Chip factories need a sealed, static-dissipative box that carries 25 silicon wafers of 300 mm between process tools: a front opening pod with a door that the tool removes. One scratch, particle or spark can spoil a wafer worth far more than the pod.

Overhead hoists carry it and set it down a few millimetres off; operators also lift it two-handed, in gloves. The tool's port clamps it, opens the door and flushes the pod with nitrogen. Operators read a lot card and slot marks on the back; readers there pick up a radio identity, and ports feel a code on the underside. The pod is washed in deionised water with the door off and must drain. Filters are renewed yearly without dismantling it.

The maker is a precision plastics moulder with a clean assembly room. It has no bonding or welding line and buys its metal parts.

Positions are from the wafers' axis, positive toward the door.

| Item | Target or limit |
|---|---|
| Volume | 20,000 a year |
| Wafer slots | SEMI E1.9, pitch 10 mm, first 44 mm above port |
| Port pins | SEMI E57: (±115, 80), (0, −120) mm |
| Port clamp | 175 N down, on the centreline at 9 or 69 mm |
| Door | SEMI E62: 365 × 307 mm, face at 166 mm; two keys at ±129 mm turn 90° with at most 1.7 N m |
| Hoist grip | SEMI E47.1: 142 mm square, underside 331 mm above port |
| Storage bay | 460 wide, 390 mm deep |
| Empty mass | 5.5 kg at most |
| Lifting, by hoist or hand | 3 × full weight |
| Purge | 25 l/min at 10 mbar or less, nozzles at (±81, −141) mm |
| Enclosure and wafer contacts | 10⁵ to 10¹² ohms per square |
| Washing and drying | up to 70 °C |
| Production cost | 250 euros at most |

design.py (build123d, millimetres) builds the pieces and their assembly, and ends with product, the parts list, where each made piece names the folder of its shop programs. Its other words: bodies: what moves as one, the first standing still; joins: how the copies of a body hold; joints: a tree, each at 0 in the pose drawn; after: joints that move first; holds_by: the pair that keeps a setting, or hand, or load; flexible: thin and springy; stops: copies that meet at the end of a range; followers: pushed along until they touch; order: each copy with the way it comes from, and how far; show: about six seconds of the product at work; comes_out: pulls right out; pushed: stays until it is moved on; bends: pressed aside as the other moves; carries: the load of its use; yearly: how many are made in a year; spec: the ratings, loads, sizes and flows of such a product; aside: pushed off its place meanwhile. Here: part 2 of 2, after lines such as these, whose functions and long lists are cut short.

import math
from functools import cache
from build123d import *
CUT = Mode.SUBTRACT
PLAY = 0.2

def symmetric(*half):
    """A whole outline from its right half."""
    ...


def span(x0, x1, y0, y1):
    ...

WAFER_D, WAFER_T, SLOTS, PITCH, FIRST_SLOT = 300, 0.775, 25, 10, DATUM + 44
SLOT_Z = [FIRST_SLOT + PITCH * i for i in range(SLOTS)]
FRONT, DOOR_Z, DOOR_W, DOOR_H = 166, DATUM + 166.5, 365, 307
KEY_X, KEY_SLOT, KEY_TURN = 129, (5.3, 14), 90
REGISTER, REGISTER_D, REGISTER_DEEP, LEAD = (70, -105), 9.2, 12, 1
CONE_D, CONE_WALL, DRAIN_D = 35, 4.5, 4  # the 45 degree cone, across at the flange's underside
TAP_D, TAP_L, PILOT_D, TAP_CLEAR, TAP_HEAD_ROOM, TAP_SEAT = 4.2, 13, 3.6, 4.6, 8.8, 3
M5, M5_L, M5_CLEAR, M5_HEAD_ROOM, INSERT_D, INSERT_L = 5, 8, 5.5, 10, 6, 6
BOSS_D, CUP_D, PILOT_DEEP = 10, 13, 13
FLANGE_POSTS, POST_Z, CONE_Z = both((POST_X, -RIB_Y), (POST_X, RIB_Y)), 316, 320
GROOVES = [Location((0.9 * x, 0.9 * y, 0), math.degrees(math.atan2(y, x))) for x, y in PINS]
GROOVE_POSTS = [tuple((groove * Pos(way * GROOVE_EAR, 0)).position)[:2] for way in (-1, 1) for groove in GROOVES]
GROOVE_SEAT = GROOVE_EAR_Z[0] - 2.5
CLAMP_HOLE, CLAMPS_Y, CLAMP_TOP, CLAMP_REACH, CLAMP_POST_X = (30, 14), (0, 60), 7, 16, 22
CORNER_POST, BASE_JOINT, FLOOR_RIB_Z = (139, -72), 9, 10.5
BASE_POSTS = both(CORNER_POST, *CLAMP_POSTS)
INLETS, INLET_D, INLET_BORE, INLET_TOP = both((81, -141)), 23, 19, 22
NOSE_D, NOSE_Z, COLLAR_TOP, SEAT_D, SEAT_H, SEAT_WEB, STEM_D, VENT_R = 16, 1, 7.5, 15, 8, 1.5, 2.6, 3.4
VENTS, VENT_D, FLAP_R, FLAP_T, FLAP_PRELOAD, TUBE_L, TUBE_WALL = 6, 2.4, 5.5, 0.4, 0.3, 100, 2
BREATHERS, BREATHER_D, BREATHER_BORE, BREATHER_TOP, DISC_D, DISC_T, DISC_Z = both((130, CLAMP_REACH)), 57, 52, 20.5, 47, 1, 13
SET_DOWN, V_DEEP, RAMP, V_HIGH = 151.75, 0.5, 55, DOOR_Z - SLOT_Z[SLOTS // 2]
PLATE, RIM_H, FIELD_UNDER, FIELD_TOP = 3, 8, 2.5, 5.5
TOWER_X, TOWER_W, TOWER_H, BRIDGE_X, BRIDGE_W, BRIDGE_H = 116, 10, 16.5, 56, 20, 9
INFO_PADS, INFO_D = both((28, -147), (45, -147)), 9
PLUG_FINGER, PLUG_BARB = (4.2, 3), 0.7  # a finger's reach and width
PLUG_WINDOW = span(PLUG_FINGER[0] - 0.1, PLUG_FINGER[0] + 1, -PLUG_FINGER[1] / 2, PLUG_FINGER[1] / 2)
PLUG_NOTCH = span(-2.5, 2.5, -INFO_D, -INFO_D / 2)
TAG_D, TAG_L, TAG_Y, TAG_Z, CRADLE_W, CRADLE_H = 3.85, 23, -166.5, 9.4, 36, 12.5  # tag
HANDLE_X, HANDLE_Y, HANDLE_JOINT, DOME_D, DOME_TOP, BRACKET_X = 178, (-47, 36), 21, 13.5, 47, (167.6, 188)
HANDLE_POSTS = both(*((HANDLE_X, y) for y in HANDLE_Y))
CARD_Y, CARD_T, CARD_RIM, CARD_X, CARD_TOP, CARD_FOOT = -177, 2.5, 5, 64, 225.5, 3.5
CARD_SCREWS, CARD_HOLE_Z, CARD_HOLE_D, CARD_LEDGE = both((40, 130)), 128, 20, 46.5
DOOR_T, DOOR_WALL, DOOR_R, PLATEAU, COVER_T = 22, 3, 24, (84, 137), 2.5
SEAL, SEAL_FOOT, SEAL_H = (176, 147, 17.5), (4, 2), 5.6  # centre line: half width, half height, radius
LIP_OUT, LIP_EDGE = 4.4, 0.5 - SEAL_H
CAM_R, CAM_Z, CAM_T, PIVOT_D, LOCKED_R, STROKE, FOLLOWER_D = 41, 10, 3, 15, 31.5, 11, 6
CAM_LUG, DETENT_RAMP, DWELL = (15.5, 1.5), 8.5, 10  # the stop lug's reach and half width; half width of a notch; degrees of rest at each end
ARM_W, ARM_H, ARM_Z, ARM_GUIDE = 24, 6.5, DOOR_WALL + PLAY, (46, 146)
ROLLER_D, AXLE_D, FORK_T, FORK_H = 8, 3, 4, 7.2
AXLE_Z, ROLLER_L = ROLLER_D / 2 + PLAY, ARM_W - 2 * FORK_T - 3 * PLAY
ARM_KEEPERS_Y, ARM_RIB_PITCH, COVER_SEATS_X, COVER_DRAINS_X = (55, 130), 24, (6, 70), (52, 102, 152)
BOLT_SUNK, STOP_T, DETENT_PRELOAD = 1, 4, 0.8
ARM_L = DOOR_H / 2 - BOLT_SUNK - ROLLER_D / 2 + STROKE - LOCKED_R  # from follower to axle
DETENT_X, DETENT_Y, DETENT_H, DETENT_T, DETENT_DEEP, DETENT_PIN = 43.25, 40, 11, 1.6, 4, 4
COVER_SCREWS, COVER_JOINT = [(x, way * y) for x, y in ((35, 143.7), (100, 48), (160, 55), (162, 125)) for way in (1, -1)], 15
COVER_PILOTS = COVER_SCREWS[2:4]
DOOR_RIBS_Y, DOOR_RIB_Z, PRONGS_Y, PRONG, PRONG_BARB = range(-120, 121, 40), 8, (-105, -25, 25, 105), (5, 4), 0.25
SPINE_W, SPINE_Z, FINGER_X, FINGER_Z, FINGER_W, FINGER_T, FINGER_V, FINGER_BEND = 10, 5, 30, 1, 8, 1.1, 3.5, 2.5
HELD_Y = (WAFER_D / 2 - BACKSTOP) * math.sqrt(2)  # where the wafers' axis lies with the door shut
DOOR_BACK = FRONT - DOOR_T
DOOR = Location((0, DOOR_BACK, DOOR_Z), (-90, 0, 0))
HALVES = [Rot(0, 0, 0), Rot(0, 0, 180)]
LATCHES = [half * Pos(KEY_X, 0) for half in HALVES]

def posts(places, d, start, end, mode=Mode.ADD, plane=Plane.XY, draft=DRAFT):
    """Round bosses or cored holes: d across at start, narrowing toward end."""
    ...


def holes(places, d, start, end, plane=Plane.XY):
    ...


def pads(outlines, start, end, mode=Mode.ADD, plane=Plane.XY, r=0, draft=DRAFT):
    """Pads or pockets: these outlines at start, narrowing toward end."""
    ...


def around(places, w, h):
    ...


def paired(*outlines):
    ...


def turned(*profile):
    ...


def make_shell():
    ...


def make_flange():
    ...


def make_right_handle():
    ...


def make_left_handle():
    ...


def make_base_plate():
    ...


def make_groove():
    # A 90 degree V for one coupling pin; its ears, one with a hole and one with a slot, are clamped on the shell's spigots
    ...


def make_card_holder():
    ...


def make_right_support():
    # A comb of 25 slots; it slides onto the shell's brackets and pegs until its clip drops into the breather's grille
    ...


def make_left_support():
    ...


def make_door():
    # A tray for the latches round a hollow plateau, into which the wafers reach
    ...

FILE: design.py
@cache
def make_cover():
    # Closes one latch; a turned key's head lies behind it, and notches in its ends let wash water out
    under, inset = DOOR_T - COVER_T, DOOR_WALL + PLAY
    with BuildPart() as cover:
        with BuildSketch(Plane.XY.offset(under)):
            RectangleRounded(DOOR_W - 2 * inset, DOOR_H - 2 * inset, DOOR_R - inset)
            RectangleRounded(2 * PLATEAU[0], 2 * PLATEAU[1], 8, mode=CUT)
            split(bisect_by=Plane.YZ.offset(PLAY))
            with Locations((KEY_X, 0)):
                Rectangle(*KEY_SLOT, mode=CUT)
            with Locations(*((x, way * (DOOR_H / 2 - inset)) for x in COVER_DRAINS_X for way in (1, -1))):
                RectangleRounded(12, 2 * DRAIN_D, 2, mode=CUT)
        extrude(amount=COVER_T)
        pads(around([(KEY_X, 0)], KEY_SLOT[0] + 2 * LEAD, KEY_SLOT[1] + 2 * LEAD), DOOR_T, DOOR_T - LEAD, CUT, draft=45)
        # Screw cups; the two beside the key are socketed on their bosses
        posts(COVER_SCREWS, CUP_D, under, COVER_JOINT)
        posts(COVER_PILOTS, CUP_D, under, COVER_JOINT - 2)
        holes(COVER_PILOTS, BOSS_D - 1.25, COVER_JOINT - 2, COVER_JOINT)
        posts(COVER_SCREWS, TAP_HEAD_ROOM, DOOR_T, COVER_JOINT + TAP_SEAT, CUT)
        holes(COVER_SCREWS, TAP_CLEAR, COVER_JOINT, DOOR_T)
        # A ring and ribs keep cam, arms and detent down
        posts([(KEY_X, 0)], 28, under, CAM_Z + CAM_T + PLAY)
        posts([(KEY_X, 0)], 24.5, CAM_Z + CAM_T + PLAY, under, CUT)
        pads(around([(KEY_X, way * y) for y in ARM_KEEPERS_Y for way in (1, -1)], ARM_W + 6, 1.8), under, ARM_Z + ARM_H + PLAY)
        pads(around([(KEY_X + DETENT_X, way * DETENT_Y) for way in (1, -1)], 8, 1.8), under, ARM_Z + DETENT_H + PLAY)
    return cover.part


@cache
def make_cam():
    # Two tracks each pull an arm in by the stroke in a quarter turn; they dwell at both ends, where the detent finishes the turn; drawn at half turn
    top, half, moving = CAM_Z + CAM_T, KEY_TURN / 2, KEY_TURN / 2 - DWELL
    on_track = lambda a: Vector(0, LOCKED_R - STROKE * min(max((1 + a / moving) / 2, 0), 1)).rotate(Axis.Z, a)
    turns = (-half - 3, -moving, moving, half + 3)
    with BuildPart() as cam:
        with BuildSketch(Plane.XY.offset(CAM_Z)):
            Circle(CAM_R)
            for a, b in zip(turns, turns[1:]):
                for angle in (0, 180):
                    SlotArc(Edge.make_three_point_arc(on_track(a), on_track((a + b) / 2), on_track(b)), FOLLOWER_D + 2 * PLAY, rotation=angle, mode=CUT)
            with PolarLocations(CAM_R - DETENT_DEEP, 360 // KEY_TURN, half):
                Polygon((0, 0), (DETENT_DEEP, -DETENT_RAMP), (DETENT_DEEP, DETENT_RAMP), align=None, mode=CUT)
        extrude(amount=CAM_T)
        posts([(0, 0)], PIVOT_D + 5, CAM_Z, ARM_Z)
        pads(paired(span(PIVOT_D / 2 + 1, CAM_LUG[0], -CAM_LUG[1], CAM_LUG[1])), CAM_Z, ARM_Z)
        posts([(0, 0)], PIVOT_D + 2 * PLAY, ARM_Z, CAM_Z, CUT)
        socket = Plane(Rot(0, 0, -half))
        pads(around([(0, 0)], KEY_SLOT[0] + 5, KEY_SLOT[1] + 5), top, DOOR_T - COVER_T - PLAY, plane=socket, r=2.5)
        pads(around([(0, 0)], KEY_SLOT[0] + 0.1, KEY_SLOT[1] + 0.1), DOOR_T - COVER_T, CAM_Z, CUT, socket, draft=0.5)
        pads(around([(0, 0)], KEY_SLOT[0] + 2 * LEAD, KEY_SLOT[1] + 2 * LEAD), DOOR_T - COVER_T, DOOR_T - COVER_T - 2 * LEAD, CUT, socket, draft=30)
    return cam.part


@cache
def make_arm():
    # A ribbed bar from the follower pin to a fork for the roller
    w, neck, bolt, nose = ARM_W / 2, 14, ARM_L - 8, ARM_L + 3
    with BuildPart() as arm:
        pads([symmetric((4, -5), (w, neck), (w, bolt + 3))], 0, 2.5, r=2, draft=0)
        pads([*paired([(0.2, 0), (2.8, 0), (w, neck + 2), (w, bolt + 1), (w - 2, bolt + 1), (w - 2, neck + 2.5)]), span(-1, 1, neck + 2, bolt + 1)], 2.5, ARM_H)
        pads(around([(0, y) for y in (*range(neck + 2, int(bolt) - 10, ARM_RIB_PITCH), bolt + 1)], ARM_W - 2, 1.8), 2.5, ARM_H - 1)
        for side in (1, -1):
            pads([[(bolt, 0), (nose, 0), (nose, FORK_H - 1.8), (nose - 1.8, FORK_H), (bolt, FORK_H)]], side * (w - FORK_T), side * w, plane=Plane.YZ, draft=0)
        holes([(ARM_L, AXLE_Z)], AXLE_D - 0.1, -w, w, Plane.YZ)
        posts([(0, 0)], FOLLOWER_D, 2.5, CAM_Z + CAM_T - ARM_Z, draft=0)
        posts([(0, 0)], 2.6, 0, CAM_Z - ARM_Z + 1, CUT)
    return arm.part


@cache
def make_roller():
    # Rolls into the frame's window, and so draws the door in from 3 mm out without scraping; the draft crowns it
    with BuildPart() as roller:
        for way in (1, -1):
            posts([(0, 0)], ROLLER_D, 0, way * ROLLER_L / 2, draft=0.6)
            posts([(0, 0)], AXLE_D + 1.5 * PLAY, way * ROLLER_L / 2, 0, CUT, draft=0.6)
    return roller.part


@cache
def make_detent():
    # A leaf between two eyes; its nose presses into the cam's notch
    nose = CAM_R - DETENT_DEEP - DETENT_X - DETENT_PRELOAD + 0.6
    with BuildPart() as detent:
        for z, thick in ((0, DETENT_T), (DETENT_H, DETENT_T - 0.2)):
            with BuildSketch(Plane.XY.offset(z)):
                with BuildLine():
                    FilletPolyline((0, -DETENT_Y), (0, nose), (nose, 0), (0, -nose), (0, DETENT_Y), radius=1)
                trace(line_width=thick)
        loft(ruled=True)
        posts([(0, DETENT_Y), (0, -DETENT_Y)], DETENT_PIN + 3.2, 0, DETENT_H, draft=0.5)
        posts([(0, DETENT_Y), (0, -DETENT_Y)], DETENT_PIN + PLAY, 0, DETENT_H, CUT, draft=0.5)
    return detent.part


@cache
def make_gasket():
    # Drawn free: a foot whose two beads are squeezed in the door's groove, and a lip that the frame bends
    w, h, r = SEAL
    bead, waist, foot = SEAL_FOOT[0] / 2 + 0.4, SEAL_FOOT[0] / 2 - 0.3, SEAL_FOOT[1]
    with BuildPart() as gasket:
        with BuildSketch(mode=Mode.PRIVATE) as line:
            RectangleRounded(2 * w, 2 * h, r)
        with BuildSketch(Plane.XZ), Locations((w, 0)):
            Polygon((-waist, 0), (-bead, -foot / 2), (-waist, -foot), (0.2, -foot), (LIP_OUT - 0.8, -SEAL_H), (LIP_OUT - 0.3, -SEAL_H), (LIP_OUT, LIP_EDGE),
                    (waist, -foot), (bead, -foot / 2), (waist, 0), align=None)
        sweep(path=line.wire())
    return gasket.part


def finger_back():
    """The face of a retainer's finger that looks to the door, from root to tip."""
    return [(SPINE_W / 2, SPINE_Z + FINGER_T), (FINGER_X + 1, FINGER_Z + FINGER_T)]


@cache
def make_retainer():
    # A spine with two opposed spring fingers for each wafer, whose V notches lift it and press it back with about 2.5 N; drawn free, as it lies in the door
    rows = [z + V_HIGH - DOOR_Z for z in SLOT_Z]
    notch = HELD_Y + math.sqrt((WAFER_D / 2) ** 2 - FINGER_X**2) - FINGER_BEND - DOOR_BACK
    root, tip = finger_back()
    with BuildPart() as finger:
        pads([[root, (root[0], SPINE_Z), (tip[0], FINGER_Z), tip]], -FINGER_W / 2, FINGER_W / 2, plane=Plane.XZ, draft=0)
        pads(around([(FINGER_X, 0)], 2, FINGER_W), FINGER_Z + 0.5, notch - FINGER_V)
        pads([[(0, notch), (FINGER_W / 2, notch - FINGER_V - 0.5), (-FINGER_W / 2, notch - FINGER_V - 0.5)]], 0, 2 * FINGER_X, CUT, Plane.YZ, draft=0)
    with BuildPart() as retainer:
        pads([span(-root[0], root[0], rows[0] - 6, rows[-1] + 6)], SPINE_Z, DOOR_RIB_Z, draft=0)
        with Locations(*(Pos(0, y) * half for y in rows for half in HALVES)):
            add(finger.part)
        pads([around([(0, y)], PRONG[0], PRONG[1] + abs(y) / 80)[0] for y in PRONGS_Y], SPINE_Z, DOOR_RIB_Z, CUT, draft=0)
    return retainer.part


def grommet_wall(d, bore, top):
    """The outside of a grommet: a collar that seats on its socket's mouth, and two ribs that seal and hold in the bore."""
    r, rib = bore / 2 - 0.7, bore / 2 + 0.4
    ribs = [p for z in (COLLAR_TOP + 3, top - 2) for p in ((r, z - 1), (rib, z - 0.3), (rib, z + 0.3), (r, z + 1))]
    return [(d / 2, FIELD_TOP), (d / 2, COLLAR_TOP), (r, COLLAR_TOP), *ribs, (r, top)]


@cache
def make_grommet():
    # Seals on the port's nozzle and grips valve seat and filter tube; it is pulled out from below by its nose
    top, grip = INLET_TOP - 0.5, SEAT_D / 2 - 0.2
    return turned((3, NOSE_Z), (NOSE_D / 2, NOSE_Z), (NOSE_D / 2, FIELD_TOP), *grommet_wall(INLET_D, INLET_BORE, top), (grip, top), (grip, COLLAR_TOP), (5.5, COLLAR_TOP), (3, NOSE_Z + 3))


@cache
def make_breather():
    # Holds a filter disc in a groove; it is pulled out from below by the hole in its floor
    top, grip, lip = DISC_Z + 4, DISC_D / 2 - 0.2, DISC_D / 2 - 0.8
    return turned((8, FIELD_TOP), *grommet_wall(BREATHER_D, BREATHER_BORE, top), (grip + 0.2, top), (lip, DISC_Z + DISC_T + 0.5), (lip, DISC_Z + DISC_T), (grip, DISC_Z + DISC_T),
                  (grip, DISC_Z), (grip - 1.3, DISC_Z), (grip - 1.3, COLLAR_TOP), (8, COLLAR_TOP))


@cache
def make_valve_seat():
    # The same both ways up
    with BuildPart() as seat:
        for way in (1, -1):
            posts([(0, 0)], SEAT_D, 0, way * SEAT_H / 2, draft=0.6)
            posts([(0, 0)], SEAT_D - 2.6, way * SEAT_H / 2, way * SEAT_WEB / 2, CUT)
        Hole(STEM_D / 2)
        with PolarLocations(VENT_R, VENTS):
            Hole(VENT_D / 2)
    return seat.part


@cache
def make_umbrella():
    # Drawn free; its rim presses on the seat and lifts at about 4 mbar
    r, z = STEM_D / 2, SEAT_WEB / 2
    rim, top = z - FLAP_PRELOAD, z + 0.4 + FLAP_T
    return turned((0, -z - 2.5), (r - 0.4, -z - 2.5), (r + 0.4, -z - 0.4), (r + 0.4, -z), (r, -z), (r, z + 0.3),
                  (FLAP_R - 0.3, rim), (FLAP_R, rim), (FLAP_R, rim + FLAP_T), (r, top), (0, top))


@cache
def make_info_plug():
    # Two barbed fingers snap through a pad's hole to code the pod; the barbs slope both ways, and a notch in the head takes a blade to prise it out
    x, half, barb = PLUG_FINGER[0], PLUG_FINGER[1] / 2, BRIDGE_H + PLUG_BARB
    with BuildPart() as plug:
        posts([(0, 0)], INFO_D + 4, FIELD_UNDER, 0.5)
        pads(around([(0, 0)], 1.5, INFO_D - 2 * PLAY), FIELD_UNDER, FIELD_TOP + 2)
        pads(paired([(x - 1.2, FIELD_UNDER), (x - 0.1, FIELD_UNDER), (x, BRIDGE_H), (x + PLUG_BARB, barb), (x + PLUG_BARB, barb + 0.3), (x - 0.4, barb + 2), (x - 0.9, barb + 2)]),
             -half, half, plane=Plane.XZ, draft=0)
        pads(paired(PLUG_WINDOW), 0, FIELD_UNDER, CUT, draft=0)
        pads([PLUG_NOTCH], FIELD_UNDER, FIELD_UNDER - 1, CUT, draft=0)
    return plug.part


def make_filter_tube():
    r, bore = SEAT_D / 2, SEAT_D / 2 - TUBE_WALL
    return turned((bore, 0), (r, 0), (r, TUBE_L - 1), (r - 1, TUBE_L), (0, TUBE_L), (0, TUBE_L - TUBE_WALL), (bore, TUBE_L - TUBE_WALL))


def make_filter_disc():
    return turned((0, 0), (DISC_D / 2, 0), (DISC_D / 2, DISC_T), (0, DISC_T))


def make_axle():
    r = AXLE_D / 2
    return turned((0, 0), (r - 0.3, 0), (r, 0.3), (r, ARM_W - 0.3), (r - 0.3, ARM_W), (0, ARM_W))


def make_tag():
    with BuildPart() as tag:
        Cylinder(TAG_D / 2, TAG_L, rotation=(0, 90, 0))
        fillet(tag.edges().filter_by(GeomType.CIRCLE), 1.5)
    return tag.part


def make_insert():
    return turned((M5 / 2, 0), (M5 / 2, -INSERT_L), (INSERT_D / 2, -INSERT_L), (INSERT_D / 2, 0))


def make_tapping_screw():
    r = TAP_D / 2
    with BuildPart() as screw:
        add(turned((0, -TAP_L), (0.4, -TAP_L), (r, 3.4 - TAP_L), (r, 0), (4, 0), (4, 2), (2.6, 3.5), (0, 3.5)))
        pads([*around([(0, 0)], 4, 1), *around([(0, 0)], 1, 4)], 3.5, 1.5, CUT, draft=0)
    return screw.part


def make_button_screw():
    with BuildPart() as screw:
        with BuildSketch(Plane.XZ):
            with BuildLine():
                Polyline((2, 2.75), (0, 2.75), (0, -M5_L), (M5 / 2 - 0.5, -M5_L), (M5 / 2, 0.5 - M5_L), (M5 / 2, 0), (4.75, 0), (4.75, 0.4))
                RadiusArc((4.75, 0.4), (2, 2.75), -5)
            make_face()
        revolve(axis=Axis.Z)
        with BuildSketch(Plane.XY.offset(2.75)):
            RegularPolygon(1.5, 6, major_radius=False)
        extrude(amount=-2, mode=CUT)
    return screw.part


if __name__ == "__main__":
    DOWN, REARWARD, ACROSS = Rot(180, 0, 0), Rot(90, 0, 0), Rot(0, 90, 0)
    tapping, button, insert, axle, tube, disc = make_tapping_screw(), make_button_screw(), make_insert(), make_axle(), make_filter_tube(), make_filter_disc()
    latches = [DOOR * latch for latch in LATCHES]
    arms = [place * half * Pos(0, LOCKED_R, ARM_Z) for place in latches for half in HALVES]
    assembly = Compound(children=[
        Location() * make_shell(),  # Shell-1
        Location() * make_flange(),  # Robotic flange-1
        Location() * make_right_handle(),  # Right handle-1
        Location() * make_left_handle(),  # Left handle-1
        Location() * make_base_plate(),  # Base plate-1
        *[place * make_groove() for place in GROOVES],  # Coupling groove
        Pos(0, CARD_Y, 0) * REARWARD * make_card_holder(),  # Card holder-1
        Location() * make_right_support(),  # Right wafer support-1
        Location() * make_left_support(),  # Left wafer support-1
        *[Pos(x, y) * make_grommet() for x, y in INLETS],  # Purge grommet
        *[Pos(x, y, COLLAR_TOP + SEAT_H / 2) * make_valve_seat() for x, y in INLETS],  # Valve seat
        *[Pos(x, y, COLLAR_TOP + SEAT_H / 2) * make_umbrella() for x, y in INLETS],  # Umbrella valve
        *[Pos(x, y, COLLAR_TOP + SEAT_H) * tube for x, y in INLETS],  # Filter tube
        *[Pos(x, y) * make_breather() for x, y in BREATHERS],  # Breather grommet
        *[Pos(x, y, DISC_Z) * disc for x, y in BREATHERS],  # Filter disc
        *[Pos(x, y) * make_info_plug() for x, y in INFO_PADS[:2]],  # Info plug
        Pos(0, TAG_Y, TAG_Z) * make_tag(),  # RFID tag-1
        DOOR * make_door(),  # Door-1
        DOOR * make_gasket(),  # Door gasket-1
        DOOR * make_retainer(),  # Wafer retainer-1
        *[DOOR * half * make_cover() for half in HALVES],  # Latch cover
        *[place * Rot(0, 0, KEY_TURN / 2) * make_cam() for place in latches],  # Latch cam
        *[place * make_arm() for place in arms],  # Latch arm
        *[place * Pos(0, ARM_L, AXLE_Z) * ACROSS * make_roller() for place in arms],  # Latch roller
        *[place * Pos(-ARM_W / 2, ARM_L, AXLE_Z) * ACROSS * axle for place in arms],  # Roller pin
        *[place * Pos(DETENT_X, 0, ARM_Z) * make_detent() for place in latches],  # Detent spring
        *[Pos(x, y, POST_Z + TAP_SEAT) * tapping for x, y in FLANGE_POSTS],  # Flange screw
        *[Pos(x, y, BASE_JOINT - TAP_SEAT) * DOWN * tapping for x, y in BASE_POSTS],  # Base screw
        *[Pos(x, y, GROOVE_SEAT) * DOWN * tapping for x, y in GROOVE_POSTS],  # Base screw
        *[DOOR * half * Pos(x, y, COVER_JOINT + TAP_SEAT) * tapping for half in HALVES for x, y in COVER_SCREWS],  # Cover screw
        *[Pos(x, CARD_Y, z) * REARWARD * insert for x, z in CARD_SCREWS],  # Insert
        *[Pos(x, y, HANDLE_JOINT) * DOWN * insert for x, y in HANDLE_POSTS],  # Insert
        *[Pos(x, CARD_Y - CARD_T, z) * REARWARD * button for x, z in CARD_SCREWS],  # Holder screw
        *[Pos(x, y, HANDLE_JOINT - CARD_T) * DOWN * button for x, y in HANDLE_POSTS],  # Handle screw
    ])


def copies(name, count, first=1):
    return [f"{name}-{i}" for i in range(first, first + count)]


def moulded(name, material, finish):
    return {"folder": name.lower().replace(" ", "_"), "material": material, "finish": finish}


def put(names, way, travel):
    return {"put": names, "from": way, "travel": travel}


BLACK, GREY = "#1c1c20 plastic", "#3a3a3e plastic"
ABOVE, BELOW, AHEAD, BEHIND = [0, 0, 1], [0, 0, -1], [0, 1, 0], [0, -1, 0]
KEYS = {"right key": KEY_X, "left key": -KEY_X}
# Each bolt: its arm, its cam, and the way it shoots
BOLTS = {"right lower bolt": (1, 1, -1), "right upper bolt": (2, 1, 1), "left upper bolt": (3, 2, 1), "left lower bolt": (4, 2, -1)}
UNLATCHED = {key: KEY_TURN for key in KEYS}
STEEL = {"material": "stainless steel 304", "finish": "stainless steel"}
MEMBRANE = {"material": "PTFE", "finish": "white plastic"}
SUPPORTS = ["Right wafer support-1", "Left wafer support-1"]

product = {
    "name": "300 mm ESD front opening unified pod",
    "yearly": 20000,
    "pieces": {
        **{name: moulded(name, "PC ESD", BLACK) for name in ("Shell", "Door", "Latch cover")},
        **{name: moulded(name, "PC ESD", GREY) for name in ("Robotic flange", "Right handle", "Left handle", "Base plate")},
        **{name: moulded(name, "PEEK ESD", BLACK) for name in ("Right wafer support", "Left wafer support", "Wafer retainer", "Coupling groove")},
        # The latch is dissipative too: arms, pins and rollers earth the door through the frame
        **{name: moulded(name, "PEEK ESD", BLACK) for name in ("Latch cam", "Latch arm", "Latch roller")},
        # The rubber is a carbon-filled, dissipative grade: 10^5 to 10^12 ohms per square
        **{name: moulded(name, "rubber FKM", "black rubber") for name in ("Door gasket", "Purge grommet", "Breather grommet")},
        **{name: moulded(name, "PP ESD", BLACK) for name in ("Valve seat", "Info plug")},
        "Card holder": moulded("Card holder", "PC", "clear"),
        "Detent spring": {**moulded("Detent spring", "PEEK", "#b8a888 plastic"), "flexible": True},
        "Umbrella valve": {"bought": "umbrella check valve 11 mm, dissipative rubber, for a 1.5 mm seat, opens at 4 mbar", "material": "rubber FKM", "finish": "black rubber", "grams": 0.1},
        "Filter tube": {"bought": "porous PTFE membrane filter tube 15 x 100, one end closed, class H13, 100 Pa at 5 cm/s", **MEMBRANE, "grams": 6},
        "Filter disc": {"bought": "porous PTFE membrane filter disc 47 x 1 on a stiff backing, class H13, 100 Pa at 5 cm/s", **MEMBRANE, "grams": 1},
        "Roller pin": {"bought": "ISO2338 3x24", **STEEL},
        "RFID tag": {"bought": "RFID glass capsule tag 3.85 x 23, 134.2 kHz, passive", "material": "glass", "finish": "clear", "grams": 0.6},
        "Insert": {"bought": "INSERT M5x6"},
        **{name: {"bought": "TAPPING 4.2x13", **STEEL} for name in ("Flange screw", "Base screw", "Cover screw")},
        **{name: {"bought": "ISO7380 M5x8", **STEEL} for name in ("Holder screw", "Handle screw")},  # locked by a nylon patch
    },
    "bodies": {
        "pod": ["Shell-1"],
        "door": ["Door-1", "Door gasket-1", "Wafer retainer-1", *copies("Latch cover", 2), *copies("Detent spring", 2), *copies("Cover screw", 2 * len(COVER_SCREWS))],
        **{f"cam {i}": [f"Latch cam-{i}"] for i in (1, 2)},
        **{f"arm {i}": [f"Latch arm-{i}", f"Roller pin-{i}"] for i in (1, 2, 3, 4)},
        **{f"roller {i}": [f"Latch roller-{i}"] for i in (1, 2, 3, 4)},
    },
    "joins": [
        # The inserts are knurled and melted into their bosses
        *[[insert, host, "press"] for insert, host in zip(copies("Insert", 6), ["Shell-1"] * 2 + ["Right handle-1", "Left handle-1"] * 2)],
        *[[plug, "Base plate-1", "snap"] for plug in copies("Info plug", 2)],
        *[[support, "Shell-1", "snap"] for support in SUPPORTS],
        ["Wafer retainer-1", "Door-1", "snap"],
        *[[f"Roller pin-{i}", f"Latch arm-{i}", "press"] for i in (1, 2, 3, 4)],
        *[[f"{a}-{i}", f"{b}-{i}", "snap"] for a, b in (("Umbrella valve", "Valve seat"), ("Filter disc", "Breather grommet")) for i in (1, 2)],
        # Grommets and gasket hold by rubber ribs that are squeezed 0.4 a side
        *[[f"Purge grommet-{i}", other, "press"] for i in (1, 2) for other in ("Shell-1", f"Valve seat-{i}", f"Filter tube-{i}")],
        *[[grommet, "Shell-1", "press"] for grommet in copies("Breather grommet", 2)],
        ["Door gasket-1", "Door-1", "press"],
        ["RFID tag-1", "Base plate-1", "snap"],
    ],
    "joints": [
        # The frame guides the door only at first; then the load port carries it on keys and pins, and lowers it
        {"name": "door", "type": "slide", "on": "pod", "moves": "door", "at": [0, FRONT, DOOR_Z], "axis": AHEAD, "range": [0, 150], "after": UNLATCHED, "comes_out": True},
        *[{"name": key, "type": "hinge", "on": "door", "moves": f"cam {i}", "at": [x, FRONT, DOOR_Z], "axis": BEHIND, "range": [0, KEY_TURN],
           "holds_by": [f"Detent spring-{i}", f"Latch cam-{i}"]} for i, (key, x) in enumerate(KEYS.items(), 1)],
        *[{"name": bolt, "type": "slide", "on": "door", "moves": f"arm {arm}", "at": [KEY_X * (3 - 2 * cam), DOOR_BACK + ARM_Z, DOOR_Z + way * LOCKED_R],
           "axis": [0, 0, -way], "range": [0, STROKE]} for bolt, (arm, cam, way) in BOLTS.items()],
        *[{"name": f"roller {arm}", "type": "hinge", "on": f"arm {arm}", "moves": f"roller {arm}", "axis": [1, 0, 0],
           "at": [KEY_X * (3 - 2 * cam), DOOR_BACK + ARM_Z + AXLE_Z, DOOR_Z + way * (LOCKED_R + ARM_L)]} for arm, cam, way in BOLTS.values()],
    ],
    "followers": [{"joint": bolt, "between": [f"Latch arm-{arm}", f"Latch cam-{cam}"], "pushed": True} for bolt, (arm, cam, _) in BOLTS.items()],
    "stops": [{"joint": key, "at": at, "between": [f"Latch cam-{i}", "Door-1"]} for i, key in enumerate(KEYS, 1) for at in (0, KEY_TURN)],
    "bends": [["Door gasket-1", "Shell-1"], *[[f"Detent spring-{i}", f"Latch cam-{i}"] for i in (1, 2)]],
    "order": [
        # The door is built on the bench
        {"put": ["Door-1"]},
        *[step for arm, _, way in BOLTS.values() for step in (
            {"group": f"bolt {arm}", "steps": [{"put": [f"Latch arm-{arm}"]}, put([f"Latch roller-{arm}"], AHEAD, 12), put([f"Roller pin-{arm}"], [1, 0, 0], 30)]},
            {"put": [f"@bolt {arm}"], "path": [[0, 0, -way * (STROKE + 2.5)], [0, 25, 0]]})],
        *[put(copies(name, count), AHEAD, 25) for name, count in (("Latch cam", 2), ("Detent spring", 2), ("Latch cover", 2), ("Cover screw", 2 * len(COVER_SCREWS)))],
        put(["Door gasket-1"], BEHIND, 10),
        put(["Wafer retainer-1"], BEHIND, 20),
        {"group": "pod", "steps": [
            {"put": ["Shell-1"]},
            put(copies("Insert", 2), BEHIND, 10),
            put(SUPPORTS, AHEAD, 330),
            put(["Robotic flange-1"], ABOVE, 20),
            put(copies("Flange screw", 4), ABOVE, 35),
            *[step for i, side in enumerate(("Right", "Left")) for step in (
                {"group": f"{side} handle", "steps": [{"put": [f"{side} handle-1"]}, put([f"Insert-{3 + i}", f"Insert-{5 + i}"], BELOW, 10)]},
                {"put": [f"@{side} handle"], "path": [[0, 0, -13], [40 - 80 * i, 0, 0]]})],
            put(copies("Coupling groove", 3), BELOW, 20),
            {"group": "base", "steps": [{"put": ["Base plate-1"]}, put(["RFID tag-1"], ABOVE, 15), put(copies("Info plug", 2), BELOW, 12)]},
            put(["@base"], BELOW, 30),
            put([*copies("Base screw", len(BASE_POSTS + GROOVE_POSTS)), *copies("Handle screw", 4)], BELOW, 30),
            put(["Card holder-1"], BEHIND, 20),
            put(copies("Holder screw", 2), BEHIND, 15),
            *[step for i in (1, 2) for step in (
                {"group": f"valve {i}", "steps": [{"put": [f"Valve seat-{i}"]}, put([f"Umbrella valve-{i}"], ABOVE, 10)]},
                {"group": f"inlet {i}", "steps": [{"put": [f"Purge grommet-{i}"]}, put([f"@valve {i}"], ABOVE, 20), put([f"Filter tube-{i}"], ABOVE, 15)]},
                {"group": f"breather {i}", "steps": [{"put": [f"Breather grommet-{i}"]}, put([f"Filter disc-{i}"], ABOVE, 10)]},
                put([f"@inlet {i}"], BELOW, TUBE_L + 20),
                put([f"@breather {i}"], BELOW, 25))]]},
        # Pod and door go together with the bolts drawn back
        {**put(["@pod"], BEHIND, 40),
         "aside": {f"{name}-{arm}": [0, 0, -way * STROKE] for name in ("Latch arm", "Latch roller", "Roller pin") for arm, _, way in BOLTS.values()}},
    ],
    "show": [{"move": UNLATCHED, "seconds": 1.2}, {"move": {"door": 150}, "seconds": 1.8}, {"move": {"door": 0}, "seconds": 1.8},
             {"move": {key: 0 for key in KEYS}, "seconds": 1.2}],
    "carries": [{"on": SUPPORTS, "newtons": 32}],
    "spec": {
        "size": [432, 350.5, 337], "grams": 4960, "wafer": WAFER_D, "range_c": [15, 70], "bar": 0.01, "meets": ["N2", "dry air", "deionised water"],
        "mates": [["Base plate-1", "FOUP base"], ["Door-1", "FOUP door", [0, FRONT, DOOR_Z], BEHIND],
                  ["Right wafer support-1", "wafer slots 300", [0, 0, SLOT_Z[SLOTS // 2] + WAFER_T], ABOVE], ["Robotic flange-1", "FOUP top flange 142"]],
        "wetted": ["Shell-1", "Door-1", "Door gasket-1", *SUPPORTS, "Wafer retainer-1",
                   *(c for name in ("Purge grommet", "Valve seat", "Umbrella valve", "Filter tube", "Breather grommet", "Filter disc") for c in copies(name, 2))],
        "flows": [{"of": "nitrogen", "bar": 0.01, "in": [*inlet, NOSE_Z + 1], "out": [*outlet, FIELD_TOP + 1]} for inlet, outlet in zip(INLETS, BREATHERS)],
        "loads": [{"on": "Robotic flange-1", "newtons": 240, "way": ABOVE}, *[{"on": f"{side} handle-1", "newtons": 120, "way": ABOVE} for side in ("Right", "Left")],
                  *[{"joint": key, "newton_metres": 1.7} for key in KEYS],
                  *[{"on": "Base plate-1", "newtons": 175, "way": BELOW, "at": [0, y + 9, CLAMP_TOP]} for y in CLAMPS_Y]],
        "work": [{"drive": "right key", "by": "motor", "out": "right upper bolt", "travel": 10, "newtons": 20, "rated": 1700}],
    },
}
